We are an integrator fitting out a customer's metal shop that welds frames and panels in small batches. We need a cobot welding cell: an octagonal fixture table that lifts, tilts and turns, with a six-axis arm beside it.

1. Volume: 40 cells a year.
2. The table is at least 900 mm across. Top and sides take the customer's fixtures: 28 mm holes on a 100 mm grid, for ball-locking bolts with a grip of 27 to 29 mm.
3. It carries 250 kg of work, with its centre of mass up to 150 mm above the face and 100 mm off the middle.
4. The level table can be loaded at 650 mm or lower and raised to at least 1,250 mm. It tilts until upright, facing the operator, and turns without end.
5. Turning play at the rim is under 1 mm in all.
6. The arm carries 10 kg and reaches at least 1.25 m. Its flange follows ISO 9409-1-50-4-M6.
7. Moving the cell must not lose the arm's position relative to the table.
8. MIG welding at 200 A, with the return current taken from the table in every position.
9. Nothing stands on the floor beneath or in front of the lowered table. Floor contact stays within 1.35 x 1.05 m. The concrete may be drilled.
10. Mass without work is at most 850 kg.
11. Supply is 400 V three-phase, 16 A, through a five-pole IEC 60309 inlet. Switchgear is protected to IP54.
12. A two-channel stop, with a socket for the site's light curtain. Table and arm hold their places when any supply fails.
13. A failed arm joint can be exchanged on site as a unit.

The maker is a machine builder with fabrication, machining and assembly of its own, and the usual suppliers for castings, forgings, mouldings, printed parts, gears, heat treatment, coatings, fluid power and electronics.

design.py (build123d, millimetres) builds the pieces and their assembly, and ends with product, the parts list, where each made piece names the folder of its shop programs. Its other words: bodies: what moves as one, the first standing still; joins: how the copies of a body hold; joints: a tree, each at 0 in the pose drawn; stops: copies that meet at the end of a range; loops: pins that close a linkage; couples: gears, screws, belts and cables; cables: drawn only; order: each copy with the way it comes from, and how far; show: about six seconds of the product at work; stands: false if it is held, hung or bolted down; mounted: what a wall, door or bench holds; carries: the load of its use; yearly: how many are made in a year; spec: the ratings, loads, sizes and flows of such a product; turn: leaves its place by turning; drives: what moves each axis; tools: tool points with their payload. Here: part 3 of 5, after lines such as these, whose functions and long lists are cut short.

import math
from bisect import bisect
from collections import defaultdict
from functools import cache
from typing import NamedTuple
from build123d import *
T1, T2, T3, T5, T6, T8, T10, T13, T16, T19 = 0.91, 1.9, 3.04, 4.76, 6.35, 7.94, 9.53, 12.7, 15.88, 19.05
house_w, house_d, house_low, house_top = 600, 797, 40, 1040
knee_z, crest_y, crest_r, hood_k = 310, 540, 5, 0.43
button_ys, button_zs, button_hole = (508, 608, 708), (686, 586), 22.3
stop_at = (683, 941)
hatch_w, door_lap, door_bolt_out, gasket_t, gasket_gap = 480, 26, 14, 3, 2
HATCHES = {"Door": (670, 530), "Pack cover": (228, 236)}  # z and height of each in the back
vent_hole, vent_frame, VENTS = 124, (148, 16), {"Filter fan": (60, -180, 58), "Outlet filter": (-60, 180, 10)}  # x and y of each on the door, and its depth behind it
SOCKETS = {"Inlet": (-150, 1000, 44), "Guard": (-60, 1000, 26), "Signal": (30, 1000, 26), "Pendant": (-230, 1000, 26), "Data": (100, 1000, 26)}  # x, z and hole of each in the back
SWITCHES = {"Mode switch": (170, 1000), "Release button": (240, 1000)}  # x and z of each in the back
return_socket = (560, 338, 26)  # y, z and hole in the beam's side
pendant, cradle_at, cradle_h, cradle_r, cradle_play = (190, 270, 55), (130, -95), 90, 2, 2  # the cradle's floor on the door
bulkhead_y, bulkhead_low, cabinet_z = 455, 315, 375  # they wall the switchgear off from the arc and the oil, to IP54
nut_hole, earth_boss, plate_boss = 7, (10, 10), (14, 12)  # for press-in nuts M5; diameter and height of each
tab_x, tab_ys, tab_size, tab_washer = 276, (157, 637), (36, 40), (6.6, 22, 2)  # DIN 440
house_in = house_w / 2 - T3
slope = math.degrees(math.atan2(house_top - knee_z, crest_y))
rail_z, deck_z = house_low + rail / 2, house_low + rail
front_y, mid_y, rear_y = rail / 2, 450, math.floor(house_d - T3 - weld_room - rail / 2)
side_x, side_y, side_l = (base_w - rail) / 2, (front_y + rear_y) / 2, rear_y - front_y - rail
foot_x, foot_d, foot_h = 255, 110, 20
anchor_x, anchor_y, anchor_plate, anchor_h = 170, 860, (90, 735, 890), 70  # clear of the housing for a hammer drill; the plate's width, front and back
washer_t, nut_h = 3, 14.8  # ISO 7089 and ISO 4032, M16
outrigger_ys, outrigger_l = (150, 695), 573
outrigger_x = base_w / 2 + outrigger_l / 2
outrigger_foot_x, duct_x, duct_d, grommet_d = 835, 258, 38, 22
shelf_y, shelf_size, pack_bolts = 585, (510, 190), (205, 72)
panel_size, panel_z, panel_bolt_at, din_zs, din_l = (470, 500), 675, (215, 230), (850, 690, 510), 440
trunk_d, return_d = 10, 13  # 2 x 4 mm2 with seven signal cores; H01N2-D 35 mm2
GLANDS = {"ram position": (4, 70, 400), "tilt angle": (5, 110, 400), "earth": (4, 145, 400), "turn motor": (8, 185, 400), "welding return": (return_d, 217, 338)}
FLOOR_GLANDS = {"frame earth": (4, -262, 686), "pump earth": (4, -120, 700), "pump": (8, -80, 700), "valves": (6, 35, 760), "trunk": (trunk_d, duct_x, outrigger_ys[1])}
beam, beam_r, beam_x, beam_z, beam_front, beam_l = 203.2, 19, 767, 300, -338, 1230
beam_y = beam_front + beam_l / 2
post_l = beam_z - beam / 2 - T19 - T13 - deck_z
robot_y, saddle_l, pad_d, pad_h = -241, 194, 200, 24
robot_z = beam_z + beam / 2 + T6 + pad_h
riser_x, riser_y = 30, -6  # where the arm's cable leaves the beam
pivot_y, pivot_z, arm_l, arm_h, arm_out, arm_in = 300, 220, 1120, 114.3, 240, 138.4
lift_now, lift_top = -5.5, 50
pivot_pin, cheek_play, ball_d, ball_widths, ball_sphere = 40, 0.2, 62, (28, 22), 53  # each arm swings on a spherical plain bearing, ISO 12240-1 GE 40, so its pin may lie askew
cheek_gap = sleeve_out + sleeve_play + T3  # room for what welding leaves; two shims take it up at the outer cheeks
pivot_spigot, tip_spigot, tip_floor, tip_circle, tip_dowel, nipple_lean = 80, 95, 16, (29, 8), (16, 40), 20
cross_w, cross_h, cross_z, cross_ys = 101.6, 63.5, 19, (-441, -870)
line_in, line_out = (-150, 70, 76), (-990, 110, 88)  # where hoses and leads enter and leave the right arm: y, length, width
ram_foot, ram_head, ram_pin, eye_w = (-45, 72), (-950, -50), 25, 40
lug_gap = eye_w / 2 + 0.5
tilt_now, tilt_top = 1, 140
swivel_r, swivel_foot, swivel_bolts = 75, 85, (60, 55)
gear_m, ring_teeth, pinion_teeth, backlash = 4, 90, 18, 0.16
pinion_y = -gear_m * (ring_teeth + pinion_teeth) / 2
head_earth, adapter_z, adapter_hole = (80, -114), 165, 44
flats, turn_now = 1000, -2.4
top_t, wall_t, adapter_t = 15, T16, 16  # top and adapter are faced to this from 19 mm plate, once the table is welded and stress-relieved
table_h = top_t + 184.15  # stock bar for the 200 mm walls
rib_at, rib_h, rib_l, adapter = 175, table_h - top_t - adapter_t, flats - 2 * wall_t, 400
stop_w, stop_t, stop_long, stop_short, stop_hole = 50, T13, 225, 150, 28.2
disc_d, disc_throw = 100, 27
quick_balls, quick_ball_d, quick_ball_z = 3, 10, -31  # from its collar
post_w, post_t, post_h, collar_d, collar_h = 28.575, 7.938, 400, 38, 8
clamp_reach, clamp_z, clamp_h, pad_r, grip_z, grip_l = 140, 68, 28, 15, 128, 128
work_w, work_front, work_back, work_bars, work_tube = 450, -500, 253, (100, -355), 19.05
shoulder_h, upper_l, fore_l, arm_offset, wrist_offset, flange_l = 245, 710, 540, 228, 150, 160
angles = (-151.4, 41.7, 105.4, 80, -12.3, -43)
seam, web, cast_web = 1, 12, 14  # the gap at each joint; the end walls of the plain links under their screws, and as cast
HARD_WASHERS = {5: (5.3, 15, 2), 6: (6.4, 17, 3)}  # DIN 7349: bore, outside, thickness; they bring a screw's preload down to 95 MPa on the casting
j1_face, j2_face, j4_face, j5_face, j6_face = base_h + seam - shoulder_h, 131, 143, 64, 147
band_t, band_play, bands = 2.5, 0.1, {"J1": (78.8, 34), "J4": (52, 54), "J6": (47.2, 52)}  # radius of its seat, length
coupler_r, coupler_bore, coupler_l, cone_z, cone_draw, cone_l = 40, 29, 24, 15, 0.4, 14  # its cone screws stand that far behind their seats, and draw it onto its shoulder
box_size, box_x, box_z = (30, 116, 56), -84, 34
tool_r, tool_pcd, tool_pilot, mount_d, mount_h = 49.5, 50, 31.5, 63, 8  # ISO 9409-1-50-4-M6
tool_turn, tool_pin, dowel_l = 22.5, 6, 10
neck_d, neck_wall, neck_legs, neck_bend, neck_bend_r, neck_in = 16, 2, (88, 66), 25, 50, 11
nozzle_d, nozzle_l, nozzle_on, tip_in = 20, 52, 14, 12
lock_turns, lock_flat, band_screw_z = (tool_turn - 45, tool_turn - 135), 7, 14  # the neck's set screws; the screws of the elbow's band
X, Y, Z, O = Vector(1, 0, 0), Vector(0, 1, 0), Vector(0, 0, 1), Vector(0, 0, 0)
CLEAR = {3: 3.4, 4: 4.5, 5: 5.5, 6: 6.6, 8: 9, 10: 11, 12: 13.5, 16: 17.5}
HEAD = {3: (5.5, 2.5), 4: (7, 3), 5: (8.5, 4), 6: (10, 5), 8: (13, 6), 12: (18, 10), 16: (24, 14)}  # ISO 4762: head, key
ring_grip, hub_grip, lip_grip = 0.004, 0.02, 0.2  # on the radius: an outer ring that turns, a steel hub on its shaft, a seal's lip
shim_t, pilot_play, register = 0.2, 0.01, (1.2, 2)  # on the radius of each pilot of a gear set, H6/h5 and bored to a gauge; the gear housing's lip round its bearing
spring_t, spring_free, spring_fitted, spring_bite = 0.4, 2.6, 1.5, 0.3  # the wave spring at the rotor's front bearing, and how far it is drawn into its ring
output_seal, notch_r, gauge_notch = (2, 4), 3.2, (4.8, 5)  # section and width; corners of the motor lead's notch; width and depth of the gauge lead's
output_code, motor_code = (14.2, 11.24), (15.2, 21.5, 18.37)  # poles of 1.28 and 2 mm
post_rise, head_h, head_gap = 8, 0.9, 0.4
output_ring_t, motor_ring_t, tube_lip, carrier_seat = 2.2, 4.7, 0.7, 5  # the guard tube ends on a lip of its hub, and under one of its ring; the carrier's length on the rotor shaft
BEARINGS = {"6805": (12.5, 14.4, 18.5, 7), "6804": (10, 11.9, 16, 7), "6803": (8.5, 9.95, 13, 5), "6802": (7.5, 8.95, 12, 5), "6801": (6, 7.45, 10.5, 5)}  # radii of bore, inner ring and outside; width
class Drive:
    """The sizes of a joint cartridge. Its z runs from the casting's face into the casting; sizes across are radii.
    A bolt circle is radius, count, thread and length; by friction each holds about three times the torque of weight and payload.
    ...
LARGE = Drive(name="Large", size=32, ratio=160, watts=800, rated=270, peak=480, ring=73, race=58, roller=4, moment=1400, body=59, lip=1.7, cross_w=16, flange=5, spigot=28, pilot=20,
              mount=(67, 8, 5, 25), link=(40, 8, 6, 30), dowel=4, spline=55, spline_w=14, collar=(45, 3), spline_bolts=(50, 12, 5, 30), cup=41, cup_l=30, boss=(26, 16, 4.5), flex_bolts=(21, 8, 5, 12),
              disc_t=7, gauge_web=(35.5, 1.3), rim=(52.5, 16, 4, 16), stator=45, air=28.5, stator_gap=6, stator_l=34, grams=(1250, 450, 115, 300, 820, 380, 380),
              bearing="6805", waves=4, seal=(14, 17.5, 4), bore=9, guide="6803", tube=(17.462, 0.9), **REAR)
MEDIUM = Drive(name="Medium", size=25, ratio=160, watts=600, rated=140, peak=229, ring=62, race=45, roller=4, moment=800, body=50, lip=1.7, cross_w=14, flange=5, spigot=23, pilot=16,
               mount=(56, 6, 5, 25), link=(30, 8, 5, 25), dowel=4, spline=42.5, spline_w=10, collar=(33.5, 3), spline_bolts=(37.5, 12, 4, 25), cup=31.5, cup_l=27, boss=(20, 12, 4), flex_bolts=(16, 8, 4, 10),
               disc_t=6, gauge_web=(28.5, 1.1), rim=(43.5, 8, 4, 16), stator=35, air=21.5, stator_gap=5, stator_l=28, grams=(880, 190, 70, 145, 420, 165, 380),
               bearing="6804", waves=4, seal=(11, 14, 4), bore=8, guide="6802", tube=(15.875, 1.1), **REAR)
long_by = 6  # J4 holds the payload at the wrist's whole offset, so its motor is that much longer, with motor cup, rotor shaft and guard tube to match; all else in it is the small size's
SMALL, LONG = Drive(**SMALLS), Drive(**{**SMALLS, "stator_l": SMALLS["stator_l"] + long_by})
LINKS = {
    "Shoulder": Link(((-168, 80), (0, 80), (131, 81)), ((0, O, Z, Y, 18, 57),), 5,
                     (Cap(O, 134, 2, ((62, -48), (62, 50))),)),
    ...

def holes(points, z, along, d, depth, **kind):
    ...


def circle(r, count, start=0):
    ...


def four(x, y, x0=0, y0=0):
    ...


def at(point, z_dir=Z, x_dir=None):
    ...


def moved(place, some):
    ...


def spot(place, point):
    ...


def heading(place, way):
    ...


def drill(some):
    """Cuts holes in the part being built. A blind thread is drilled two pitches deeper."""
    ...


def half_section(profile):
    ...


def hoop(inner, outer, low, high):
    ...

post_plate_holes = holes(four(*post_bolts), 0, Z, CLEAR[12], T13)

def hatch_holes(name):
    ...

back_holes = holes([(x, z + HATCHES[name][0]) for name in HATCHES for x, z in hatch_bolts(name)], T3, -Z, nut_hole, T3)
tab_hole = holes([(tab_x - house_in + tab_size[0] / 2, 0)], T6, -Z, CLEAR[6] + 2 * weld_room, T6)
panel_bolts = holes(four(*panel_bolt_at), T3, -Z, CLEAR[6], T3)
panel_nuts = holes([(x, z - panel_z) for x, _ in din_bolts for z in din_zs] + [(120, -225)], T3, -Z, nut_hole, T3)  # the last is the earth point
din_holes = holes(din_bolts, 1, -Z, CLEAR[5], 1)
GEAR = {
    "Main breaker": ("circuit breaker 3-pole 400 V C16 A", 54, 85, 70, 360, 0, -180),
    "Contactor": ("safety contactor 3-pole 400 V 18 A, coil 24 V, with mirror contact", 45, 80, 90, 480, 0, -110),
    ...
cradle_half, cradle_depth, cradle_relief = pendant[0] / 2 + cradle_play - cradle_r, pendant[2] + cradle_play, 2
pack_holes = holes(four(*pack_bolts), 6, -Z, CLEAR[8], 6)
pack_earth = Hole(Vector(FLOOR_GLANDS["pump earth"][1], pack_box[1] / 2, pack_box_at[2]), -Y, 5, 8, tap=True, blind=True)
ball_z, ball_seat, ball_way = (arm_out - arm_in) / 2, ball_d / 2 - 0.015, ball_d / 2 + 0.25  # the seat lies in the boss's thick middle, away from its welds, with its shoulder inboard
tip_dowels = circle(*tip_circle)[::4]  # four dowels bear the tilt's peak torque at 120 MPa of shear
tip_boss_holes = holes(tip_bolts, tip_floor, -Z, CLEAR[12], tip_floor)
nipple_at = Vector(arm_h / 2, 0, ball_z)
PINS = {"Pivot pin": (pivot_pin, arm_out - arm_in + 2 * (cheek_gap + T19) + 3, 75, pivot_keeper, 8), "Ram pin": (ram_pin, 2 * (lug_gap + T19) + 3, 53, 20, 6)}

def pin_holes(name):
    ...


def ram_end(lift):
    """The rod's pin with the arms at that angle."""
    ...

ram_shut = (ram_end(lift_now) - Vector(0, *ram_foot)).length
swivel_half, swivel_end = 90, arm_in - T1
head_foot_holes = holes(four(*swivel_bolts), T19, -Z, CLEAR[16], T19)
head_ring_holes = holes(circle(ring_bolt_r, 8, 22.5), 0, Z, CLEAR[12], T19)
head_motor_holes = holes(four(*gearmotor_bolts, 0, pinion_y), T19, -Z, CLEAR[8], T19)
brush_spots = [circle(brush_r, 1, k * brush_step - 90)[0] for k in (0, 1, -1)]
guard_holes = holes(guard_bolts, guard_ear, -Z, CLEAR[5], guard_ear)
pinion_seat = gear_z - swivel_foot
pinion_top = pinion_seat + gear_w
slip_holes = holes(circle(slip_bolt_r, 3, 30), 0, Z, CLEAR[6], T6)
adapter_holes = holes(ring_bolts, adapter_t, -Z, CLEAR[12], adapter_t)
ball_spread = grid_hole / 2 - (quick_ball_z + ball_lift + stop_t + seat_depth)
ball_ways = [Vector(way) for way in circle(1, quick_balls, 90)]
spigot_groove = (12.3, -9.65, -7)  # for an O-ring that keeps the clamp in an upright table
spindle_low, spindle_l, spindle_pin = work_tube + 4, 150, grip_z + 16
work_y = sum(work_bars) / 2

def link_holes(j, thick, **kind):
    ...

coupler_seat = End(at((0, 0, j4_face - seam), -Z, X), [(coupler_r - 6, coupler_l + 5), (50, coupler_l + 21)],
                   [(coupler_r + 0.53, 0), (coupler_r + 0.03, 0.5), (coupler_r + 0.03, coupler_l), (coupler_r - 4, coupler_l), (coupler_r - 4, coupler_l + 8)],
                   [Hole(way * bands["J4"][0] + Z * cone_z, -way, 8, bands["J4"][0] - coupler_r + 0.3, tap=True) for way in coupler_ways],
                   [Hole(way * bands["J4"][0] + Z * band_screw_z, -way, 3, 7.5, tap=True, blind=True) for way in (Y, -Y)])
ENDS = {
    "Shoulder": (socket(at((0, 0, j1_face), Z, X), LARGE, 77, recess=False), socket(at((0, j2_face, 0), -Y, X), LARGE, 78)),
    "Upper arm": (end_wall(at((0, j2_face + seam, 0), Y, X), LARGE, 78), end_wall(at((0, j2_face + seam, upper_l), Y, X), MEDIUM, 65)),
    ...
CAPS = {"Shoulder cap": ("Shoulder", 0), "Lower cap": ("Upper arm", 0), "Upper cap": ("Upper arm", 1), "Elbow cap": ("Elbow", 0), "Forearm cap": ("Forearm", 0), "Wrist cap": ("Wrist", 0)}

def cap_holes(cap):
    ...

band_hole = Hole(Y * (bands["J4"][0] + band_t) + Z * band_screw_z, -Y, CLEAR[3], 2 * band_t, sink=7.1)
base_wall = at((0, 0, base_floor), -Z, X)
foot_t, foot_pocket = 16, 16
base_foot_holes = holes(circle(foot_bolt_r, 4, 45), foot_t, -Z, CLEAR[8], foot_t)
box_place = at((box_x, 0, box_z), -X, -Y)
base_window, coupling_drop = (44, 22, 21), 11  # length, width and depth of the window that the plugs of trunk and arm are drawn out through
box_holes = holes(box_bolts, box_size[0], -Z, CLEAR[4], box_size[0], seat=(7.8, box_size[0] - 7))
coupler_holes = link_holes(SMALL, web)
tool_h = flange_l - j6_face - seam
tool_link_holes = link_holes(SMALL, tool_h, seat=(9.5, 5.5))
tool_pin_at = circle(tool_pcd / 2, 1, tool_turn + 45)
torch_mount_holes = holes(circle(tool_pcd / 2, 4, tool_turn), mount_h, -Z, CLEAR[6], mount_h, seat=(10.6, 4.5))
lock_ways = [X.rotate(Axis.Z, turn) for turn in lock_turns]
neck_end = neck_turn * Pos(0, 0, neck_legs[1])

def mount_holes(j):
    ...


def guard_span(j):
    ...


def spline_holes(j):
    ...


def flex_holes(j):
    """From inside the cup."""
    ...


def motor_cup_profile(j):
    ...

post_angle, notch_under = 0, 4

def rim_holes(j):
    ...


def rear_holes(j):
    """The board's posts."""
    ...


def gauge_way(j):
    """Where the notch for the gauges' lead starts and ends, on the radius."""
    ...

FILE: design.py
@cache
def make_motor_cup(j):
    """The leads of motor and gauges leave by notches that pass their plugs."""
    (width, inner), (start, end) = j.notch, gauge_way(j)
    with BuildPart() as part:
        revolve(half_section(motor_cup_profile(j)), Axis.Z)
        drill(rim_holes(j) + rear_holes(j))
        with BuildSketch(Plane.XY.offset(j.wall_z - notch_under)), PolarLocations(inner + 20, 1, j.lead_angle):
            RectangleRounded(40, width, notch_r)
        extrude(amount=20, mode=Mode.SUBTRACT)
        with BuildSketch(Plane.XY.offset(j.motor_z)), PolarLocations((start + end) / 2, 1, j.gauge_angle):
            SlotCenterToCenter(end - start, gauge_notch[0])
        extrude(amount=gauge_notch[1], mode=Mode.SUBTRACT)
    return part.part


def ball_track(number, play=0):
    """The balls run in a groove of the inner ring, and are drawn as part of the outer."""
    _, ring, _, width = BEARINGS[number]
    return [(ring + play, width / 2 - 1), (ring + play - 0.6, width / 2), (ring + play, width / 2 + 1)]


@cache
def make_bearing_inner(number):
    bore, ring, _, width = BEARINGS[number]
    with BuildPart() as part:
        revolve(half_section([(bore, 0), (ring, 0), *ball_track(number), (ring, width), (bore, width)]), Axis.Z)
    return part.part


@cache
def make_bearing_outer(number):
    _, ring, outside, width = BEARINGS[number]
    with BuildPart() as part:
        revolve(half_section([(ring + 0.05, 0), (outside, 0, 0.3), (outside, width, 0.3), (ring + 0.05, width), *ball_track(number, 0.05)[::-1]]), Axis.Z)
    return part.part


def lead_slot(j, inner, angle):
    """Open to the outside, so that the motor's lead is laid in with its plug on."""
    with BuildSketch() as slot, PolarLocations(inner + 20, 1, angle):
        SlotCenterToCenter(40, j.lead_d + 1.5)
    return slot.sketch


def lead_root(j):
    return min(j.lead, j.stator - 4)


@cache
def make_brake(j):
    z, top, bore, room = j.brake_z, j.code_z, j.carrier + 0.5, j.posts - 7
    with BuildPart() as part:
        revolve(half_section([(bore, z), (j.brake, z), (j.brake, top, 0.5), (bore, top), (bore, z + 4.1), (room, z + 4.1), (room, z + 1.9), (bore, z + 1.9)]), Axis.Z)
        drill(holes(circle(j.posts, 3, post_angle), top, -Z, CLEAR[3], j.brake_l))
        extrude(lead_slot(j, lead_root(j), j.lead_angle), top, mode=Mode.SUBTRACT)
    return part.part


@cache
def make_brake_disc(j):
    """Slides on over the shaft's flat, and is held against its end by the code carrier."""
    z, top, bore, hub, rim = j.brake_z, j.end_z - carrier_seat, j.shaft + 0.025, j.carrier, j.posts - 7.5
    with BuildPart() as part:
        revolve(half_section([(bore, z + 1), (hub, z + 1), (hub, z + 2), (rim, z + 2), (rim, z + 4), (hub, z + 4), (hub, top), (bore, top)]), Axis.Z)
        with Locations((bore - j.flat, 0, z + 1)):
            Box(j.flat + 0.5, 2 * math.sqrt(2 * bore * j.flat), top - z - 1, align=(Align.MIN, Align.CENTER, Align.MIN))
    return part.part


def carrier_profile(j):
    """Goes warm onto the rotor shaft's end. It carries the motor's code ring outside, and the guard tube's bearing inside."""
    bore, seat, spigot, low, flange, top = j.journal - hub_grip / 2, j.guide_ring - ring_grip, motor_code[0] - pilot_play, j.end_z - carrier_seat, j.track_z - motor_ring_t, j.guide_z + j.guide_w
    return [(bore, low, 0.4), (j.carrier, low, 0.3), (j.carrier, j.code_z + 0.5), (spigot + 2, j.code_z + 0.5), (spigot + 2, flange), (spigot, flange), (spigot, top, 0.3),
            (seat, top, 0.4), (seat, j.guide_z), (bore, j.guide_z, (seat - bore) / 3)]


@cache
def make_code_carrier(j):
    with BuildPart() as part:
        revolve(half_section(carrier_profile(j)), Axis.Z)
    return part.part


@cache
def make_motor_code_ring():
    """Its tracks lie on z = 0."""
    with BuildPart() as part:
        revolve(half_section(hoop(*motor_code[:2], -motor_ring_t, 0)), Axis.Z)
    return part.part


@cache
def make_output_code_ring(j):
    bore, low, lip = j.guard + pilot_play, j.track_z - output_ring_t, guard_span(j)[1]
    with BuildPart() as part:
        revolve(half_section([(bore, low), (output_code[0], low), (output_code[0], j.track_z), (j.guard_bore, j.track_z, 0.3), (j.guard_bore, lip), (bore, lip)]), Axis.Z)
    return part.part


def stud_l(j):
    return j.brake_l + j.ball_w - 2


@cache
def make_board_post(j):
    with BuildPart() as part:
        with BuildSketch():
            RegularPolygon(2.25, 6, major_radius=False)
        extrude(amount=post_rise)
        with BuildSketch():
            Circle(1.5)
        extrude(amount=-stud_l(j))
        drill(holes([(0, 0)], post_rise, -Z, 3, post_rise - 2))
    return part.part


board_t, board_turn = 1.6, 30  # its own x lies that far behind the cartridge's


def board_sockets(j):
    return {use: (r, angle + board_turn) for use, (r, angle) in j.sockets.items()}


def board_holes(j):
    return holes(circle(j.posts, 3, post_angle + board_turn), board_t, -Z, 3.2, board_t)


@cache
def make_driver_board(j):
    with BuildPart() as part:
        with BuildSketch():
            Circle(j.board)
            Circle(j.board_hole, mode=Mode.SUBTRACT)
            add(lead_slot(j, j.lead, j.lead_angle + board_turn), mode=Mode.SUBTRACT)
            if j.board_flat:  # clears the wrist's wall
                with PolarLocations(j.board_flat[0] + 10, 1, j.board_flat[1]):
                    Rectangle(20, j.board, mode=Mode.SUBTRACT)
        extrude(amount=board_t)
        drill(board_holes(j))
    return part.part


# ---------------------------------------------------------------- standard parts

@cache
def make_cap_screw(m, length):
    head, key = HEAD[m]
    with BuildPart() as part:
        revolve(half_section([(0, -length), (m / 2, -length, min(0.12 * m, 0.6)), (m / 2, 0), (head / 2, 0), (head / 2, m, m / 10), (0, m)]), Axis.Z)
        with BuildSketch(Plane.XY.offset(m)):
            RegularPolygon(key / 2, 6, major_radius=False)
        extrude(amount=-0.55 * m, mode=Mode.SUBTRACT)
    return part.part


@cache
def make_sunk_screw(m, length):
    with BuildPart() as part:
        revolve(half_section([(0, -length), (m / 2, -length, m / 10), (m / 2, -0.62 * m), (1.12 * m, 0), (0, 0)]), Axis.Z)
        with BuildSketch():
            RegularPolygon((m + 1) / 4, 6, major_radius=False)
        extrude(amount=-0.44 * m, mode=Mode.SUBTRACT)
    return part.part


@cache
def make_set_screw():
    with BuildPart() as part:
        revolve(half_section([(0, -20), (2, -20, 0.5), (2, 0), (0, 0)]), Axis.Z)
        with BuildSketch():
            RegularPolygon(1, 6, major_radius=False)
        extrude(amount=-2.5, mode=Mode.SUBTRACT)
    return part.part

@cache
def make_cone_screw():
    """z = 0 where its 90 degree point begins."""
    with BuildPart() as part:  # ISO 4027
        revolve(half_section([(0, -3), (1, -3), (4, 0), (4, cone_l - 3, 0.6), (0, cone_l - 3)]), Axis.Z)
        with BuildSketch(Plane.XY.offset(cone_l - 3)):
            RegularPolygon(2, 6, major_radius=False)
        extrude(amount=-5, mode=Mode.SUBTRACT)
    return part.part


@cache
def make_foot_nut():
    with BuildPart() as part:
        with BuildSketch():
            RegularPolygon(12, 6, major_radius=False)
        extrude(amount=nut_h)
        revolve(half_section([(8, 0), (12, 0), (14, 1.6), (14, nut_h - 1.6), (12, nut_h), (8, nut_h)]), Axis.Z, mode=Mode.INTERSECT)
    return part.part


@cache
def make_washer(bore, outside, thick):
    with BuildPart() as part:
        revolve(half_section(hoop(bore / 2, outside / 2, 0, thick)), Axis.Z)
    return part.part


@cache
def make_dowel(d, length):
    with BuildPart() as part:
        revolve(half_section([(0, 0), (d / 2, 0, d / 10), (d / 2, length, d / 10), (0, length)]), Axis.Z)
    return part.part


pull_thread = holes([(0, 0)], tip_dowel[1], -Z, 8, 16, tap=True, blind=True)


@cache
def make_pull_dowel():
    """Is drawn by the thread in its end; a flat along it vents the blind hole."""
    d, length = tip_dowel
    with BuildPart() as part:  # ISO 8735
        add(make_dowel(d, length))
        with Locations((d / 2 - 0.15, 0, 0)):
            Box(1, d, length, align=(Align.MIN, Align.CENTER, Align.MIN), mode=Mode.SUBTRACT)
        drill(pull_thread)
    return part.part


# ---------------------------------------------------------------- where each copy goes, and in what order

places, bodies, joins, order = defaultdict(list), defaultdict(list, frame=[]), [], []


def listed(v):
    return [round(c, 4) for c in v]


def copy(name, place, body):
    places[name].append(place)
    bodies[body].append(label := f"{name}-{len(places[name])}")
    return label


def step(steps, copies, way, travel):
    steps.append({"put": copies, "from": listed(way), "travel": travel})
    return copies


def put(steps, name, place, way, travel, body="frame"):
    return step(steps, [copy(name, place, body)], way, travel)[0]


def put_unit(steps, parts, place, way, travel):
    """The fixed and the moving part of a bought unit, as (name, body)."""
    return step(steps, [copy(name, place, body) for name, body in parts], way, travel)


def put_group(steps, name, inner, way, travel):
    steps.append({"group": name, "steps": inner})
    step(steps, ["@" + name], way, travel)


def screw(steps, m, length, place, some, body="frame", travel=None):
    """A cap screw in each hole, its head on the hole's mouth or seat."""
    some = moved(place, some)
    copies = [copy(f"Screw M{m}x{length}", at(h.at + h.along * h.seat[1], -h.along), body) for h in some]
    return step(steps, copies, -some[0].along, travel or length + some[0].seat[1] + 10)


def screw_on_washer(steps, washer, thick, m, length, place, some, body="frame", travel=None):
    """As screw, with a washer under each head."""
    step(steps, [copy(washer, place * at(h.at, -h.along), body) for h in some], heading(place, -some[0].along), travel or 10)
    screw(steps, m, length, place, [h._replace(at=h.at - h.along * thick) for h in some], body, travel)


def join(kind, first, *others):
    joins.extend([first, other, kind] for other in others)


earths = {}


def earth(steps, name, place, body="frame", holder=None):
    """An earth point on a face: serrated washer, lug and screw. holder: the piece that takes a welded boss for it."""
    out = heading(place, Z)
    if holder:
        join("weld", holder, put(steps, "Earth boss", place, out, 10, body))
        place *= Pos(0, 0, earth_boss[1])
    put(steps, "Lock washer", place, out, 10, body)
    put(steps, "Earth lug", place * Pos(0, 0, 0.6), out, 10, body)
    screw(steps, 5, 8, place, holes([(0, 0)], 1.4, -Z, CLEAR[5], 1.4), body)
    earths[name] = spot(place, (0, -14, 5.6))


def by_the_door(steps):
    """These steps are done in the welded cabinet, through its door."""
    for row in steps:
        name, k = row["put"][0].rsplit("-", 1)
        lift = Vector(row.pop("from")) * row.pop("travel")
        row["path"] = [listed(lift), listed(Vector(0, house_d - 100, HATCHES["Door"][0]) - places[name][int(k) - 1].position - lift), [0, 200, 0]]


def press_nuts(steps, sheet, place, some):
    for nut in step(steps, [copy("Press nut", place * Pos(h.at.X, h.at.Y), "frame") for h in some], heading(place, -Z), 15):
        join("press", nut, sheet)


ALONG_Y = Rot(0, 0, 90)
ARMS = Pos(0, pivot_y, pivot_z) * Rot(-lift_now, 0, 0)
HEAD_AT = ARMS * Pos(0, -arm_l, 0) * Rot(tilt_now, 0, 0)
TURN = HEAD_AT * Rot(0, 0, turn_now)
TABLE = TURN * Pos(0, 0, adapter_z + table_h)
RAM = at((0, *ram_foot), ram_end(lift_now) - Vector(0, *ram_foot), X)
PINION = HEAD_AT * Pos(0, pinion_y, swivel_foot)
BULKHEAD, CABINET_FLOOR = at((0, bulkhead_y + T3, 0), -Y, X), Pos(0, 0, cabinet_z)
PANEL = at((0, bulkhead_y + T3 + plate_boss[1], panel_z), Y, -X)
PACK = Pos(0, shelf_y, deck_z + T10)
BOTH = (1, -1)


def upright_plate(x, thick, way, y=0, z=0):
    """A plate across x, from x outward on that side."""
    return at((x if way > 0 else -x - thick, y, z), X, Y)


# Base frame: MAG fillet welds
front = put(order, "End rail", Pos(0, front_y, rail_z), Z, 100)
sides = [put(order, name, Pos(way * side_x, side_y, rail_z) * ALONG_Y, Z, 100) for name, way in (("Right rail", 1), ("Left rail", -1))]
rear = put(order, "End rail", Pos(0, rear_y, rail_z), Z, 100)
middle = put(order, "Middle rail", Pos(0, mid_y, rail_z), Z, 100)
for cross in (front, middle, rear):
    join("weld", cross, *sides)
feet = [(way * foot_x, y, holder) for y, holder in ((front_y, front), (rear_y, rear)) for way in BOTH]
for y in outrigger_ys:
    outrigger = put(order, "Outrigger", Pos(outrigger_x, y, rail_z), Z, 100)
    post = put(order, "Post", at((beam_x, y, deck_z + post_l / 2), X, Z), Z, 50)
    join("weld", outrigger, sides[0], post)
    join("weld", post, put(order, "Post plate", Pos(beam_x, y, deck_z + post_l), Z, 50))
    feet.append((outrigger_foot_x, y, outrigger))
for x, y, holder in feet:
    join("weld", holder, put(order, "Foot bush", Pos(x, y, house_low), -Z, 30))
anchor_ats = [Pos(way * anchor_x, anchor_y, 0) for way in BOTH]
join("weld", rear, *(put(order, "Anchor plate", place * Pos(0, 0, house_low - T19), -Z, 30) for place in anchor_ats))
for way, under in zip(BOTH, sides):
    join("weld", put(order, "Outer cheek", upright_plate(arm_out + cheek_gap, T19, way, pivot_y, pivot_z), Z, 50), under)
    join("weld", put(order, "Inner cheek", upright_plate(arm_in - cheek_gap - T19, T19, way, pivot_y, pivot_z), Z, 50), front, middle)
    join("weld", put(order, "Base lug", upright_plate(lug_gap, T19, way, *ram_foot), -Y, 70), front)
join("weld", put(order, "Shelf", Pos(0, shelf_y, deck_z), Z, 50), *sides)
earth(order, "frame", Pos(*FLOOR_GLANDS["frame earth"][1:], deck_z) * Pos(0, 14, 0), holder=sides[1])
join("snap", put(order, "Grommet", Pos(duct_x, outrigger_ys[1], deck_z), Z, 20), sides[0])
anchored = [*step(order, [copy("Levelling foot", Pos(x, y, 0), "frame") for x, y, _ in feet], -Z, 130)]
for x, y, _ in feet:
    order.append({"put": [copy("Foot nut", Pos(x, y, deck_z), "frame")], "path": [[0, 0, 22], [60, 0, 0] if x == outrigger_foot_x else [0, 0, 240]]})
for place in anchor_ats:  # the plate is clamped between two nuts once the feet are levelled
    anchored.append(put(order, "Floor anchor", place, -Z, 80))
    for name, z, way in (("Anchor washer", house_low - T19 - washer_t, -1), ("Anchor nut", house_low - T19 - washer_t - nut_h, -1), ("Anchor washer", house_low, 1), ("Anchor nut", house_low + washer_t, 1)):
        put(order, name, place * Pos(0, 0, z), Z * way, 40)

# Lift arms: MAG fillet and corner welds
steps, up = [], heading(ARMS, Z)
cross_tubes = [put(steps, "Cross tube", ARMS * Pos(0, cross_ys[0], cross_z), up, 80, "lift arms")]
deck = put(steps, "Deck", ARMS * Pos(0, sum(cross_ys) / 2, cross_z + cross_h / 2), up, 30, "lift arms")
cross_tubes.append(put(steps, "Cross tube", ARMS * Pos(0, cross_ys[1], cross_z), -up, 80, "lift arms"))
join("weld", deck, *cross_tubes)
pivot_bosses = []
for way in BOTH:
    join("weld", put(steps, "Arm lug", ARMS * upright_plate(lug_gap, T19, way, *ram_head), -up, 50, "lift arms"), cross_tubes[1])
    inner = put(steps, "Window plate" if way > 0 else "Arm plate", ARMS * upright_plate(arm_in, T8, way), X * way, 30, "lift arms")
    between = [put(steps, name, ARMS * at((way * arm_in, y, 0), X * way, x_dir), X * way, 30, "lift arms")
               for name, y, x_dir in (("Pivot boss", 0, Z.rotate(Axis.X, -nipple_lean)), ("Tip boss", -arm_l, Y))]
    between += [put(steps, name, ARMS * Pos(way * (arm_in + arm_out) / 2, -arm_l / 2, z), X * way, 110, "lift arms")
                for name, z in (("Window flat" if way > 0 else "Arm flat", arm_h / 2 - T6), ("Arm flat", -arm_h / 2))]
    join("weld", inner, deck, *cross_tubes, *between)
    join("weld", put(steps, "Arm plate", ARMS * upright_plate(arm_out - T8, T8, way), X * way, 30, "lift arms"), *between)
    pivot_bosses.append(between[0])
for way, boss in zip(BOTH, pivot_bosses):
    ball_at = ARMS * at((way * (arm_in + ball_z), 0, 0), X * way)
    join("press", put_unit(steps, (("Pivot bearing outer", "lift arms"), ("Pivot bearing inner", "frame")), ball_at, X * way, 80)[0], boss)
    put(steps, "Pivot sleeve", ball_at * Pos(0, 0, ball_widths[0] / 2), X * way, 50)
for boss_at in places["Pivot boss"]:
    put(steps, "Grease nipple", boss_at * at(nipple_at, X), heading(boss_at, X), 20, "lift arms")
join("snap", put(steps, "Cable clamp", ARMS * upright_plate(arm_in, T8, 1, line_out[0]), -X, 20, "lift arms"), "Window plate-1")
join("snap", put(steps, "Edge trim", ARMS * at(((arm_in + arm_out) / 2, line_in[0], arm_h / 2), -Z, X), up, 20, "lift arms"), "Window flat-1")
put_group(order, "lift arms", steps, Z, 250)


def pin_in(name, place, body):
    put(order, name, place, heading(place, Z), PINS[name][1] + 10, body)
    screw(order, PINS[name][4], 20, place, pin_holes(name), body)


for way in BOTH:
    put(order, "Pivot shim", at((way * (arm_out + cheek_gap - T3), pivot_y, pivot_z), X * way, Z), Z, 100)
    pin_in("Pivot pin", at((way * (arm_in - cheek_gap - T19), pivot_y, pivot_z), X * -way, Z), "frame")  # from between the arms, where the housing leaves it in reach
steps = []
for eye, along, body in zip(put_unit(steps, (("Ram barrel", "ram barrel"), ("Ram rod", "ram rod")), RAM, Z, 50), (0, ram_shut), ("ram barrel", "ram rod")):
    join("press", put(steps, "Eye bush", RAM * at((-eye_w / 2, 0, along), X), X, 50, body), eye)
put_group(order, "ram", steps, -Z, 120)
pin_in("Ram pin", at((-lug_gap - T19, *ram_foot), -X, -Y), "frame")
pin_in("Ram pin", ARMS * at((-lug_gap - T19, *ram_head), -X, -Y), "lift arms")

# Head
up = heading(HEAD_AT, Z)
step(order, [copy("Swivel housing", HEAD_AT, "head"), copy("Swivel shaft", ARMS * Pos(0, -arm_l, 0), "lift arms")], up, 180)
for way in BOTH:
    put(order, "Swivel shim", ARMS * at((way * swivel_end, -arm_l, 0), X * way, Y), up, 130, "lift arms")
    boss_at = ARMS * at((way * arm_in, -arm_l, 0), X * way, Y)
    dowels = [copy("Dowel {}x{}".format(*tip_dowel), boss_at * Pos(x, y, tip_floor - tip_dowel[1]), "lift arms") for x, y in tip_dowels]
    join("press", "Swivel shaft-1", *step(order, dowels, X * way, 130))
    screw(order, 12, 35, boss_at, tip_boss_holes, "lift arms", 130)
steps, plate_at = [], HEAD_AT * Pos(0, 0, swivel_foot)
put(steps, "Head plate", plate_at, up, 50, "head")
step(steps, [copy("Slewing inner ring", HEAD_AT, "head"), copy("Slewing gear ring", TURN, "table")], up, 50)
screw(steps, 12, 35, plate_at, head_ring_holes, "head")  # the ring shifts in these holes to set the backlash
pinion_at = PINION * Rot(0, 0, 90 - turn_now * ring_teeth / pinion_teeth)
step(steps, [copy("Gearmotor", PINION, "head"), copy("Gearmotor shaft", pinion_at, "pinion")], -up, 100)
screw(steps, 8, 30, plate_at, head_motor_holes, "head")
put(steps, "Pinion", pinion_at * Pos(0, 0, pinion_seat), up, 60, "pinion")
put(steps, "End washer", pinion_at * Pos(0, 0, pinion_top), up, 20, "pinion")
screw(steps, 8, 20, pinion_at, holes([(0, 0)], pinion_top + 4, -Z, CLEAR[8], 4), "pinion")
put(steps, "Pinion guard", PINION * Pos(0, 0, T19), up, 70, "head")
screw(steps, 5, 16, PINION * Pos(0, 0, T19), guard_holes, "head", 70)
step(steps, [copy("Brush", plate_at * Pos(x, y), "head") for x, y in brush_spots], -up, 80)
earth(steps, "head", plate_at * at((*head_earth, 0), -Z, X), "head")
put_group(order, "head", steps, up, 100)
screw(order, 16, 40, plate_at, head_foot_holes, "head", 100)

# Table: stitch welded from inside while it lies on its face
steps, up = [], heading(TABLE, Z)
top = put(steps, "Table top", TABLE, up, 50, "table")
ribs = [put(steps, "Rib", TABLE * at(point + Z * (-top_t - rib_h / 2), z_dir, x_dir), -up, 200, "table")
        for axis, z_dir, x_dir in ((X, -X, Y), (Y, -Y, X)) for point in (axis * (way * rib_at + T8 / 2) for way in BOTH)]
WALLS = [TABLE * Rot(0, 0, 45 * k) * at((0, -flats / 2, 0), -Y, X) for k in range(8)]
walls = [put(steps, "Table wall", place, -up, 200, "table") for place in WALLS]
join("weld", top, *ribs, *walls)
for k, wall in enumerate(walls):
    join("weld", wall, walls[k - 1], *(ribs[k % 4:k % 4 + 2] if k % 2 == 0 else ()))
join("weld", put(steps, "Adapter", TABLE * Pos(0, 0, -table_h), -up, 50, "table"), *ribs)
slip_at = TABLE * Pos(0, 0, -table_h - T6)
put(steps, "Return ring", slip_at, -up, 30, "table")
screw(steps, 6, 14, slip_at, slip_holes, "table")
put_group(order, "table", steps, up, 100)
screw(order, 12, 35, TABLE * Pos(0, 0, -table_h), adapter_holes, "table", 240)

# Housing: corner welds, dressed flush; the cabinet's seams are welded all round
steps, back_at = [], at((0, house_d - T3, 0), Y, -X)
hood = put(steps, "Hood", Pos(0, 0, knee_z) * Rot(slope, 0, 0), Z, 50)
back = put(steps, "Back panel", back_at, Y, 50)
press_nuts(steps, back, back_at, back_holes)
bulkhead = put(steps, "Bulkhead", BULKHEAD, -Z, 50)
join("weld", bulkhead, *(put(steps, "Plate boss", PANEL * Pos(x, y, -plate_boss[1]), Y, 20) for x, y in four(*panel_bolt_at)))
cabinet_floor = put(steps, "Cabinet floor", CABINET_FLOOR, X, house_w)
for piece in (hood, cabinet_floor):
    join("weld", piece, back, bulkhead)
tab_ats = []
for name, way in (("Beam side", 1), ("Button side", -1)):
    panel = put(steps, name, upright_plate(house_in, T3, way), X * way, 50)
    tabs = [Pos(way * (house_in - tab_size[0] / 2), y, deck_z) * Rot(0, 0, 90 - 90 * way) for y in tab_ys]
    join("weld", panel, hood, back, bulkhead, cabinet_floor, *(put(steps, "Tab", place, -Z, 100) for place in tabs))
    tab_ats += tabs
inside = []
earth(inside, "housing", at((-275, house_d - T3, 480), -Y, X), holder=back)
for outside, glands in ((lambda x, z: at((x, bulkhead_y, z), -Y, X), GLANDS), (lambda x, y: at((x, y, cabinet_z), -Z, X), FLOOR_GLANDS)):
    for d, *point in glands.values():
        place = outside(*point)
        put(steps, f"Cable gland {d}", place, heading(place, Z), 20)
        put(inside if d != return_d else steps, "Gland nut" if d <= 10 else "Gland nut M20", place * Pos(0, 0, -T3 - 6), heading(place, -Z), 20)
button_ats = [at((-house_w / 2, y, z), -X, Y) for z in button_zs for y in button_ys]
for k, place in enumerate(button_ats):
    put(steps, {1: "Red button", 4: "Green button"}.get(k, "Pale button"), place, -X, 60)
stop_place = at((-house_w / 2, *stop_at), -X, Y)
put(steps, "Stop disc", stop_place, -X, 20)
put(steps, "Stop button", stop_place, -X, 70)
for place in (*button_ats, stop_place):
    put(inside, "Button nut", place * Pos(0, 0, -T3 - 6), X, 70)
for name, (x, z, d) in SOCKETS.items():
    put(steps, name + " socket", at((x, house_d, z), Y, X), Y, 40)
    put(inside, f"Socket nut M{d}", at((x, house_d - T3 - 6, z), Y, X), -Y, 40)
for name, (x, z) in SWITCHES.items():
    put(steps, name, at((x, house_d, z), Y, X), Y, 60)
    put(inside, "Button nut", at((x, house_d - T3 - 6, z), Y, X), -Y, 70)
return_place = at((house_w / 2, *return_socket[:2]), X, Y)
put(steps, "Return socket", return_place, X, 40)
put(steps, f"Socket nut M{return_socket[2]}", return_place * Pos(0, 0, -T3 - 6), -X, 40)
by_the_door(inside)
steps += inside
put_group(order, "housing", steps, Z, 1050)
for place in tab_ats:
    screw_on_washer(order, "Tab washer", tab_washer[2], 6, 16, place, tab_hole)

# Power pack: it goes in through its hatch
order.append({"put": [copy("Power pack", PACK, "frame")], "path": [[0, 0, 3], [0, 320, 0]]})
screw(order, 8, 16, PACK, pack_holes)
earth(order, "pump", PACK * at(pack_earth.at, Y, X))
cover_at = at((0, house_d, HATCHES["Pack cover"][0]), Y, -X)
put(order, "Pack cover", cover_at, Y, 30)
screw(order, 5, 8, cover_at, hatch_holes("Pack cover"))

# Switchgear: it goes in through the door
steps, gear_at = [], {}
press_nuts(steps, put(steps, "Electrical plate", PANEL, Y, 50), PANEL, panel_nuts)
for row, z in enumerate(din_zs):
    rail_at = PANEL * Pos(0, z - panel_z, T3)
    din = put(steps, "DIN rail", rail_at, Y, 30)
    screw(steps, 5, 8, rail_at, din_holes)
    for name, (*_, on, x) in sorted(GEAR.items(), key=lambda item: item[1][-1]):
        for k in range((on == row) * (2 if name == "Contactor" else 1)):
            place = rail_at * Pos(x + 60 * k, 0, 7.5)
            gear_at[label := put(steps, name, place, Y, 30)] = place
            join("snap", label, din)
            for way in BOTH * (GEAR[name][4] >= 1000):
                join("snap", put(steps, "End bracket", place * Pos(way * (GEAR[name][1] + GEAR["End bracket"][1]) / 2, 0, 0), Y, 30), din)
earth(steps, "plate", PANEL * Pos(panel_nuts[-1].at))
put_group(order, "switchgear", steps, Y, 400)
screw(order, 6, 10, PANEL, panel_bolts)
steps, door_at = [], at((0, house_d + gasket_gap, HATCHES["Door"][0]), Y, -X)
door = put(steps, "Door", door_at, Y, 30)
earth(steps, "door", at((-210, house_d + gasket_gap, 520), -Y, X), holder=door)
cradle = put(steps, "Pendant cradle", door_at * Pos(*cradle_at, 2 * T2 + cradle_depth) * Rot(0, 180, 0), Y, 30)
join("weld", door, cradle)
join("glue", door, put(steps, "Door gasket", door_at, -Y, 30))
for name, (x, y, depth) in VENTS.items():
    join("snap", door, put(steps, name, door_at * Pos(x, y, T2), Y, depth + 20))
put_group(order, "door", steps, Y, 100)
screw(order, 5, 10, door_at, hatch_holes("Door"))
PENDANT = door_at * Pos(*cradle_at, T2 + cradle_play / 2)
join("rests", put(order, "Teach pendant", PENDANT, Z, cradle_h + 5), cradle)

# Beam: MAG fillet welds
steps = []
girder = put(steps, "Beam", Pos(beam_x, beam_y, beam_z) * ALONG_Y, Z, 50)
saddle = put(steps, "Saddle", Pos(beam_x, robot_y, beam_z + beam / 2), Z, 30)
join("weld", saddle, girder, put(steps, "Robot pad", Pos(beam_x, robot_y, robot_z - pad_h), Z, 30))
join("weld", girder, *(put(steps, "Beam cap", at((beam_x, beam_y + way * beam_l / 2, beam_z), Y * way, X), Y * way, 30) for way in BOTH),
     *(put(steps, "Beam plate", Pos(beam_x, y, deck_z + post_l + T13), -Z, 30) for y in outrigger_ys))
join("snap", put(steps, "Grommet", Pos(beam_x + riser_x, robot_y + riser_y, beam_z + beam / 2), Z, 50), girder)
put_group(order, "beam", steps, Z, 100)
for y in outrigger_ys:
    screw(order, 12, 30, Pos(beam_x, y, deck_z + post_l), post_plate_holes)

# Workpiece, stops and clamps
up = heading(TABLE, Z)
join("rests", put(order, "Workpiece", TABLE * Pos(0, work_y, 0), up, 30, "table"), top)  # the five clamps press it down between the stops


def bolt_down(stop, face, holder, points):
    seats, out, travel = [face * Pos(x, y, stop_t) for x, y in points], heading(face, Z), 60
    for label in step(order, [copy("Quick bolt", seat, "table") for seat in seats], out, travel):
        join("clamp", label, holder, stop)
    for way in ball_ways:
        balls = [copy("Quick bolt ball", seat * Pos(way * ball_spread + Z * quick_ball_z), "table") for seat in seats]
        order.append({"put": balls, "path": [listed(heading(face, way) * -ball_spread), listed(out * travel)]})
    step(order, [copy("Quick bolt screw", seat, "table") for seat in seats], out, travel)


for name, x, y, turn, points in (("Long stop", -work_w / 2, 100, 180, ((-300, 100), (-400, 100))), ("Long stop", -work_w / 2, -200, 180, ((-300, -200), (-400, -200))),
                                 ("Long stop", -150, work_back, 90, ((-150, 350), (-150, 450))), ("Long stop", 150, work_back, 90, ((150, 350), (150, 450))),
                                 ("Short stop", work_w / 2, 150, 0, ((250, 150), (350, 150))), ("Short stop", work_w / 2, -250, 0, ((250, -250), (350, -250)))):
    bolt_down(put(order, name, TABLE * Pos(x, y) * Rot(0, 0, turn), up, 25, "table"), TABLE, top, points)
for x in (-150, 150):
    bolt_down(put(order, "Long stop", WALLS[0] * Pos(x, -150 - stop_w / 2) * ALONG_Y, heading(WALLS[0], Z), 25, "table"), WALLS[0], walls[0], ((x, -50), (x, -150)))
for x, y, touch in ((-50, 150, work_bars[0] + disc_d / 2), (150, 150, work_bars[0] + disc_d / 2), (-100, -400, work_bars[1] - disc_d / 2), (100, -400, work_bars[1] - disc_d / 2)):
    turn = 180 + math.degrees(math.asin((y - touch) / disc_throw))
    bolt_down(put(order, "Eccentric stop", TABLE * Pos(x, y) * Rot(0, 0, turn), up, 25, "table"), TABLE, top, ((x, y),))
CLAMPS = [TABLE * Pos(x, y) * Rot(0, 0, turn) for x, y, turn in ((-50, 350, -50), (-300, -100, 50), (-300, -300, -19), (300, 100, 184), (300, -300, 126))]
for k, place in enumerate(CLAMPS, 1):
    steps, jaw, turning = [], f"clamp jaw {k}", f"clamp spindle {k}"
    spigot = put(steps, "Clamp spigot", place, up, 20, "table")
    join("weld", spigot, put(steps, "Clamp post", place * Pos(0, 0, collar_h), up, 20, "table"))  # welded right through, its toe ground to a radius
    join("press", put(steps, "Spigot ring", place * Pos(0, 0, sum(spigot_groove[1:]) / 2), -up, 40, "table"), top, spigot)  # it only drags in the hole; under load the spigot cocks and jams
    put(steps, "Clamp jaw", place * at((0, T16 / 2, clamp_z), -Y, X), up, post_h, jaw)
    spindle = put(steps, "Clamp spindle", place * Pos(clamp_reach, 0, spindle_low), up, 90, turning)
    join("snap", put(steps, "Thrust pad", place * Pos(clamp_reach, 0, work_tube), -up, 20, turning), spindle)  # the pad stands still on the work while the spindle turns in it
    grip = put(steps, "Short grip" if k == 1 else "Clamp grip", place * Pos(clamp_reach, 0, grip_z), up, 60, turning)
    join("glue", grip, spindle, put(steps, "Dowel 3x20", place * at((clamp_reach - 10, 0, spindle_pin), X), heading(place, X), 30, turning))
    put_group(order, f"clamp {k}", steps, up, 40)

# Arm: its screws are class 12.9, and like those of the head and the pins go in with medium thread locker
BASE = Pos(beam_x, robot_y, robot_z)
FRAMES = {"Shoulder": BASE * Pos(0, 0, shoulder_h) * Rot(0, 0, angles[0])}
FRAMES["Upper arm"] = FRAMES["Shoulder"] * Rot(0, angles[1], 0)
FRAMES["Elbow"] = FRAMES["Upper arm"] * Pos(0, 0, upper_l) * Rot(0, angles[2], 0)
FRAMES["Forearm"] = FRAMES["Elbow"] * Rot(0, 0, angles[3])
FRAMES["Wrist"] = FRAMES["Forearm"] * Pos(0, 0, fore_l) * Rot(0, angles[4], 0)
TOOL = FRAMES["Wrist"] * Pos(0, wrist_offset, flange_l) * Rot(0, 0, angles[5])


class Axle(NamedTuple):
    """A joint of the arm: its cartridge, the casting that holds it and where, the body that it drives, and that body's place on it."""
    size: Drive
    link: str
    place: Location
    output: str
    driven: Location
    speed: float


def end_of(link, k):
    return FRAMES[link] * ENDS[link][k].place


def facing(place):
    """The cartridge's frame, turned with the part that is screwed to its output."""
    return place * Rot(180, 0, 0) * Pos(0, 0, seam)


COUPLER = end_of("Elbow", 1) * Rot(0, 0, -45)
AXLES = {
    "J1": Axle(LARGE, "Shoulder", end_of("Shoulder", 0) * Pos(0, 0, -LARGE.gear_z) * Rot(0, 0, 135), "frame", facing(BASE * base_wall), 120),
    "J2": Axle(LARGE, "Shoulder", end_of("Shoulder", 1), "upper arm", facing(end_of("Upper arm", 0)), 120),
    "J3": Axle(MEDIUM, "Elbow", end_of("Elbow", 0), "upper arm", facing(end_of("Upper arm", 1)), 180),
    "J4": Axle(LONG, "Forearm", end_of("Forearm", 0), "elbow", facing(COUPLER), 180),
    "J5": Axle(SMALL, "Wrist", end_of("Wrist", 0) * Rot(0, 0, 180), "forearm", facing(end_of("Forearm", 1)), 180),
    "J6": Axle(SMALL, "Wrist", end_of("Wrist", 1), "tool", facing(TOOL * Pos(0, 0, -tool_h)), 180),
}
motors, gear_sets = {}, {}

def cartridge(outer_steps, joint):
    """Builds a joint's output side and its drive apart, lowers the drive over the guard tube, and screws both into their casting."""
    j, link, place, output, driven, _ = AXLES[joint]
    case, rotor, size, up, steps = link.lower(), joint + " rotor", j.name + " ", heading(place, Z), []
    motor, behind = "Long " if j is LONG else size, Pos(0, 0, long_by * (j is LONG))  # the small size's parts behind a long motor sit further back
    inner_name, outer_name, guide_inner, guide_outer = (f"Bearing {number} {ring} ring" for number in (j.bearing, j.guide) for ring in ("inner", "outer"))
    outer, inner = step(steps, [copy(size + "output bearing outer", place, case), copy(size + "output bearing inner", driven, output)], up, 30)
    join("press", put(steps, size + "output seal", place, -up, 15, case), outer)
    join("press", put(steps, f"Dowel {j.dowel}x{dowel_l}", driven * Pos(j.link[0], 0, -dowel_l / 2), -up, 15, output), inner)
    hub = put(steps, size + "hub", driven, up, 40, output)
    guard = put(steps, motor + "guard tube", driven, up, 30, output)
    join("glue", guard, hub)
    spline = put(steps, size + "circular spline", driven, up, 140, output)
    screw(steps, *j.spline_bolts[2:], driven, spline_holes(j), output)
    put(steps, size + "wave spring", driven * Pos(0, 0, j.front_z - spring_fitted), up, 140, output)
    drive_steps = []  # built under the press: the rotor shaft's front end stands on an anvil inside the open gear housing
    put(drive_steps, size + "gear housing", place, up, 140, case)
    shaft_steps = []  # pressed together on the bench, so that no force passes the balls
    shaft = put(shaft_steps, motor + "rotor shaft", place, up, 30, rotor)
    wave = put(shaft_steps, size + "wave generator", place, -up, 40, rotor)
    front_in, _ = put_unit(shaft_steps, ((inner_name, rotor), (outer_name, output)), driven * Pos(0, 0, j.front_z), -up, 20)  # its outer ring floats
    put_group(drive_steps, joint + " shaft", shaft_steps, up, 140)
    disc_steps = []
    sensor = put(disc_steps, size + "sensor disc", place, up, 30, case)  # its bonded strain gauges aren't drawn
    put(disc_steps, size + "friction shim", place, -up, 10, case)
    flex = put(disc_steps, size + "flexspline", place, -up, 10, case)
    screw(disc_steps, *j.flex_bolts[2:], place, flex_holes(j), case, 50)
    put_group(drive_steps, joint + " sensor", disc_steps, up, 140)
    join("press", put(drive_steps, size + "shaft seal", place * at((0, 0, j.seal_z + j.seal[2]), -Z), up, 100, case), sensor)  # its lip toward the grease
    magnets = put(drive_steps, motor + "rotor", place, up, 100, rotor)
    cup_steps = []
    cup = put(cup_steps, motor + "motor cup", place, up, 30, case)
    rear_in, rear_out = put_unit(cup_steps, ((inner_name, rotor), (outer_name, case)), place * Pos(0, 0, j.wall_z), -up, 60)
    stator = put(cup_steps, motor + "stator", place, -up, 50, case)
    join("glue", cup, stator, rear_out)  # this bearing locates the rotor both ways
    put_group(drive_steps, joint + " motor", cup_steps, up, 100)  # a sleeve through the cup's back presses on the inner ring
    screw(drive_steps, *j.rim[2:], place, rim_holes(j), case, 80)
    put_unit(drive_steps, ((size + "brake", case), (size + "brake disc", rotor)), place * behind, up, 40)
    step(drive_steps, [copy(size + "board post", place * Pos(x, y, j.code_z), case) for x, y in circle(j.posts, 3, post_angle)], up, 40)
    code_steps = []
    carrier = put(code_steps, size + "code carrier", place * behind, up, 20, rotor)
    join("press", carrier, put_unit(code_steps, ((guide_inner, output), (guide_outer, rotor)), place * Pos(0, 0, j.guide_z), up, 20)[1])  # its inner ring slides on the guard tube
    join("glue", carrier, put(code_steps, "Motor code ring", place * Pos(0, 0, j.track_z), up, 20, rotor))
    put_group(drive_steps, joint + " code carrier", code_steps, up, 30)
    join("press", shaft, front_in, rear_in, wave, carrier)
    join("glue", shaft, magnets)
    put_group(steps, joint + " drive", drive_steps, up, 140)  # on sliding fits only; the output is turned until the teeth mesh
    join("glue", guard, put(steps, size + "output code ring", driven * behind, up, 20, output))
    board_at = place * Pos(0, 0, j.board_z) * Rot(0, 0, -board_turn)
    put(steps, "Small driver board" if j.size == SMALL.size else "Large driver board", board_at, up, 20, case)
    screw(steps, 3, 6, board_at, board_holes(j), case)
    put_group(outer_steps, joint, steps, -up, 160)
    screw(outer_steps, *j.mount[2:], place, mount_holes(j), case)
    motors[joint], gear_sets[joint] = [stator, magnets], [wave, spline if joint in ("J2", "J6") else flex]


def casting(link):
    steps = []
    label = put(steps, link, FRAMES[link], Z, 50, link.lower())
    for joint in (joint for joint, axle in AXLES.items() if axle.link == link):
        cartridge(steps, joint)
    return steps, label


def link_screws(joint, place, body, travel=190):
    """The screws of a plain link's end wall, driven through its open cap."""
    j = AXLES[joint].size
    m, length = j.link[2:]
    screw_on_washer(arm, f"Hard washer M{m}", HARD_WASHERS[m][2], m, length, place, link_holes(j, web), body, travel)


arm = []
put(arm, "Arm base", BASE, Z, 50)

steps, label = casting("Shoulder")
join("glue", label, put(steps, "Base band", FRAMES["Shoulder"] * Pos(0, 0, j1_face), -Z, 80, "shoulder"))
put_group(arm, "shoulder", steps, Z, 60)
link_screws("J1", BASE * base_wall, "frame", 80)

put(arm, "Upper arm", FRAMES["Upper arm"], heading(FRAMES["Upper arm"], Y), 30, "upper arm")
link_screws("J2", end_of("Upper arm", 0), "upper arm")

steps, _ = casting("Elbow")
put_group(arm, "elbow", steps, heading(FRAMES["Elbow"], -Y), 30)
link_screws("J3", end_of("Upper arm", 1), "upper arm")

steps, _ = casting("Forearm")
put(steps, "Coupler", COUPLER, heading(COUPLER, Z), 30, "elbow")
screw(steps, 5, 20, COUPLER, coupler_holes, "elbow")
put_group(arm, "forearm", steps, heading(FRAMES["Forearm"], Z), 50)
for hole in moved(end_of("Elbow", 1), coupler_seat.holes):
    put(arm, "Cone screw", at(hole.at + hole.along * (bands["J4"][0] - coupler_r - cone_draw), -hole.along), -hole.along, 30, "elbow")
for turn in (0, 180):
    place = end_of("Elbow", 1) * Rot(0, 0, turn)
    put(arm, "Elbow band", place, heading(place, Y), 70, "elbow")
    put(arm, "Sunk screw M3x8", place * at(band_hole.at - Y * 0.2, Y), heading(place, Y), 20, "elbow")

steps, label = casting("Wrist")
join("glue", label, put(steps, "Wrist band", end_of("Wrist", 1), heading(TOOL, Z), 70, "wrist"))
put_group(arm, "wrist", steps, heading(FRAMES["Wrist"], Y), 30)
link_screws("J5", end_of("Forearm", 1), "forearm")

up = heading(TOOL, Z)
put(arm, "Tool flange", TOOL * Pos(0, 0, -tool_h), up, 30, "tool")
screw(arm, 5, 16, TOOL * Pos(0, 0, -tool_h), tool_link_holes, "tool")
for name, (link, k) in CAPS.items():
    cap = LINKS[link].caps[k]
    put(arm, name, FRAMES[link], heading(FRAMES[link], cap.plane.z_dir), 80, link.lower())
    screw(arm, 4, 14, FRAMES[link], cap_holes(cap), link.lower())
NECK = TOOL * Pos(0, 0, mount_h - neck_in)
TIP = NECK * neck_end
join("press", put(arm, f"Dowel {tool_pin}x{dowel_l}", TOOL * Pos(*tool_pin_at[0], 4 - dowel_l), up, 15, "tool"), "Tool flange-1")
put(arm, "Torch mount", TOOL, up, 20, "tool")
screw(arm, 6, 12, TOOL, torch_mount_holes, "tool")
put(arm, "Torch neck", NECK, up, 20, "tool")
for way in lock_ways:
    put(arm, "Set screw", TOOL * at(way * (lock_flat + 20) + Z * (mount_h / 2), way), heading(TOOL, way), 35, "tool")
put(arm, "Contact tip", TIP, heading(TIP, Z), 20, "tool")
put(arm, "Nozzle", TIP * Pos(0, 0, -nozzle_on), heading(TIP, Z), 55, "tool")

put_group(order, "arm", arm, Z, 100)
for hole in moved(BASE, base_foot_holes):
    label = copy("Screw M8x30", at(hole.at), "frame")
    order.append({"put": [label], "path": [[0, 0, 36], listed((hole.at - spot(BASE, (0, 0, foot_t))).normalized() * 40)]})
steps, box_at = [], BASE * box_place  # both plugs are mated outside the base before the box goes on
join("glue", put(steps, "Connector box", box_at, -X, 30), put(steps, "Harness coupling", box_at * Pos(0, -coupling_drop, box_size[0] - 21), X, 60),
     put(steps, "Box gasket", box_at * Pos(0, 0, gasket_gap), X, 40))
put_group(order, "connector box", steps, -X, 40)
screw(order, 4, 16, box_at, box_holes, travel=40)



def route(d, finish, *corners):
    """Straight runs from corner to corner, each a body and a point, rounded to a little over three diameters or to a radius of its own."""
    points = [Vector(corner[1]) for corner in corners]
    ways = [(b - a).normalized() for a, b in zip(points, points[1:])]
    rows = [(corners[0][0], points[0], ways[0])]
    for (body, _, *own), point, before, after in zip(corners[1:], points[1:], ways, ways[1:]):
        r, turn = own[0] if own else 3.15 * d, math.radians(before.get_angle(after))
        if turn < 0.02:
            rows.append((body, point, after))
            continue
        start, inward, count = point - before * (r * math.tan(turn / 2)), (after - before * math.cos(turn)).normalized(), math.ceil(turn / 0.55)
        for a in (turn * k / count for k in range(count + 1)):
            rows.append((body, start + before * (r * math.sin(a)) + inward * (r - r * math.cos(a)), before * math.cos(a) + inward * math.sin(a)))
    rows.append((corners[-1][0], points[-1], ways[-1]))
    kept = [row for row, after in zip(rows, rows[1:]) if (after[1] - row[1]).length > 0.6] + rows[-1:]
    return {"d": d, "finish": finish, "through": [[body, listed(point), listed(way)] for body, point, way in kept]}


def on(body, place, *points):
    """Corners in a place's own coordinates; a fourth number is that corner's radius."""
    return [(body, spot(place, p[:3]), *p[3:]) for p in points]


def fixed(*points):
    return on("frame", Location(), *points)


def terminal(label, across, up):
    """On the front of a piece of switchgear."""
    return spot(gear_at[label], (across, up, GEAR[label.rsplit("-", 1)[0]][3]))


def out_to(y, point):
    """From a wiring plane in front of the switchgear in to a terminal."""
    return fixed((point.X, y, point.Z), tuple(point))


def patch(d, finish, y, first, second):
    return route(d, finish, *out_to(y, terminal(*first))[::-1], *out_to(y, terminal(*second)))


MAINS, SIGNAL, SAFETY, POWER, HOSE, EARTH = "black rubber", "grey rubber", "yellow rubber", "orange rubber", "black rubber", "green rubber"
plug_h, socket_z, socket_mouth = 10, 2.1, 3.5
j1_lean, j1_lean_to = 30, 100  # the leads from J1's shaft lean out from under J2's board, toward that angle on their own
j1_arch, j1_arch_lean = 26, 10  # the height and lean of those that pass over them to J2


def board_spot(j, use, z, r=None):
    own, angle = j.sockets[use]
    return (*circle(r or own, 1, angle)[0], j.board_z + z)


def over_plug(joint, use, rise):
    """From above a plug of that joint's board down into it."""
    j, link, place = AXLES[joint][:3]
    return on(link.lower(), place, board_spot(j, use, board_t + plug_h + rise), board_spot(j, use, board_t))


def leaning(x, y, low, high, lean):
    """Two corners over J1's board, between which a lead leans away from J2's."""
    dx, dy = circle((high - low) * math.tan(math.radians(lean)), 1, j1_lean_to)[0]
    return [(x, y, low), (x + dx, y + dy, high)]


def out_of_j1(use, rise):
    """From a plug of J1's board up beside J2's."""
    j, link, place = AXLES["J1"][:3]
    x, y, z = board_spot(j, use, board_t)
    return on(link.lower(), place, (x, y, z), *leaning(x, y, z + plug_h, z + plug_h + rise, j1_arch_lean))
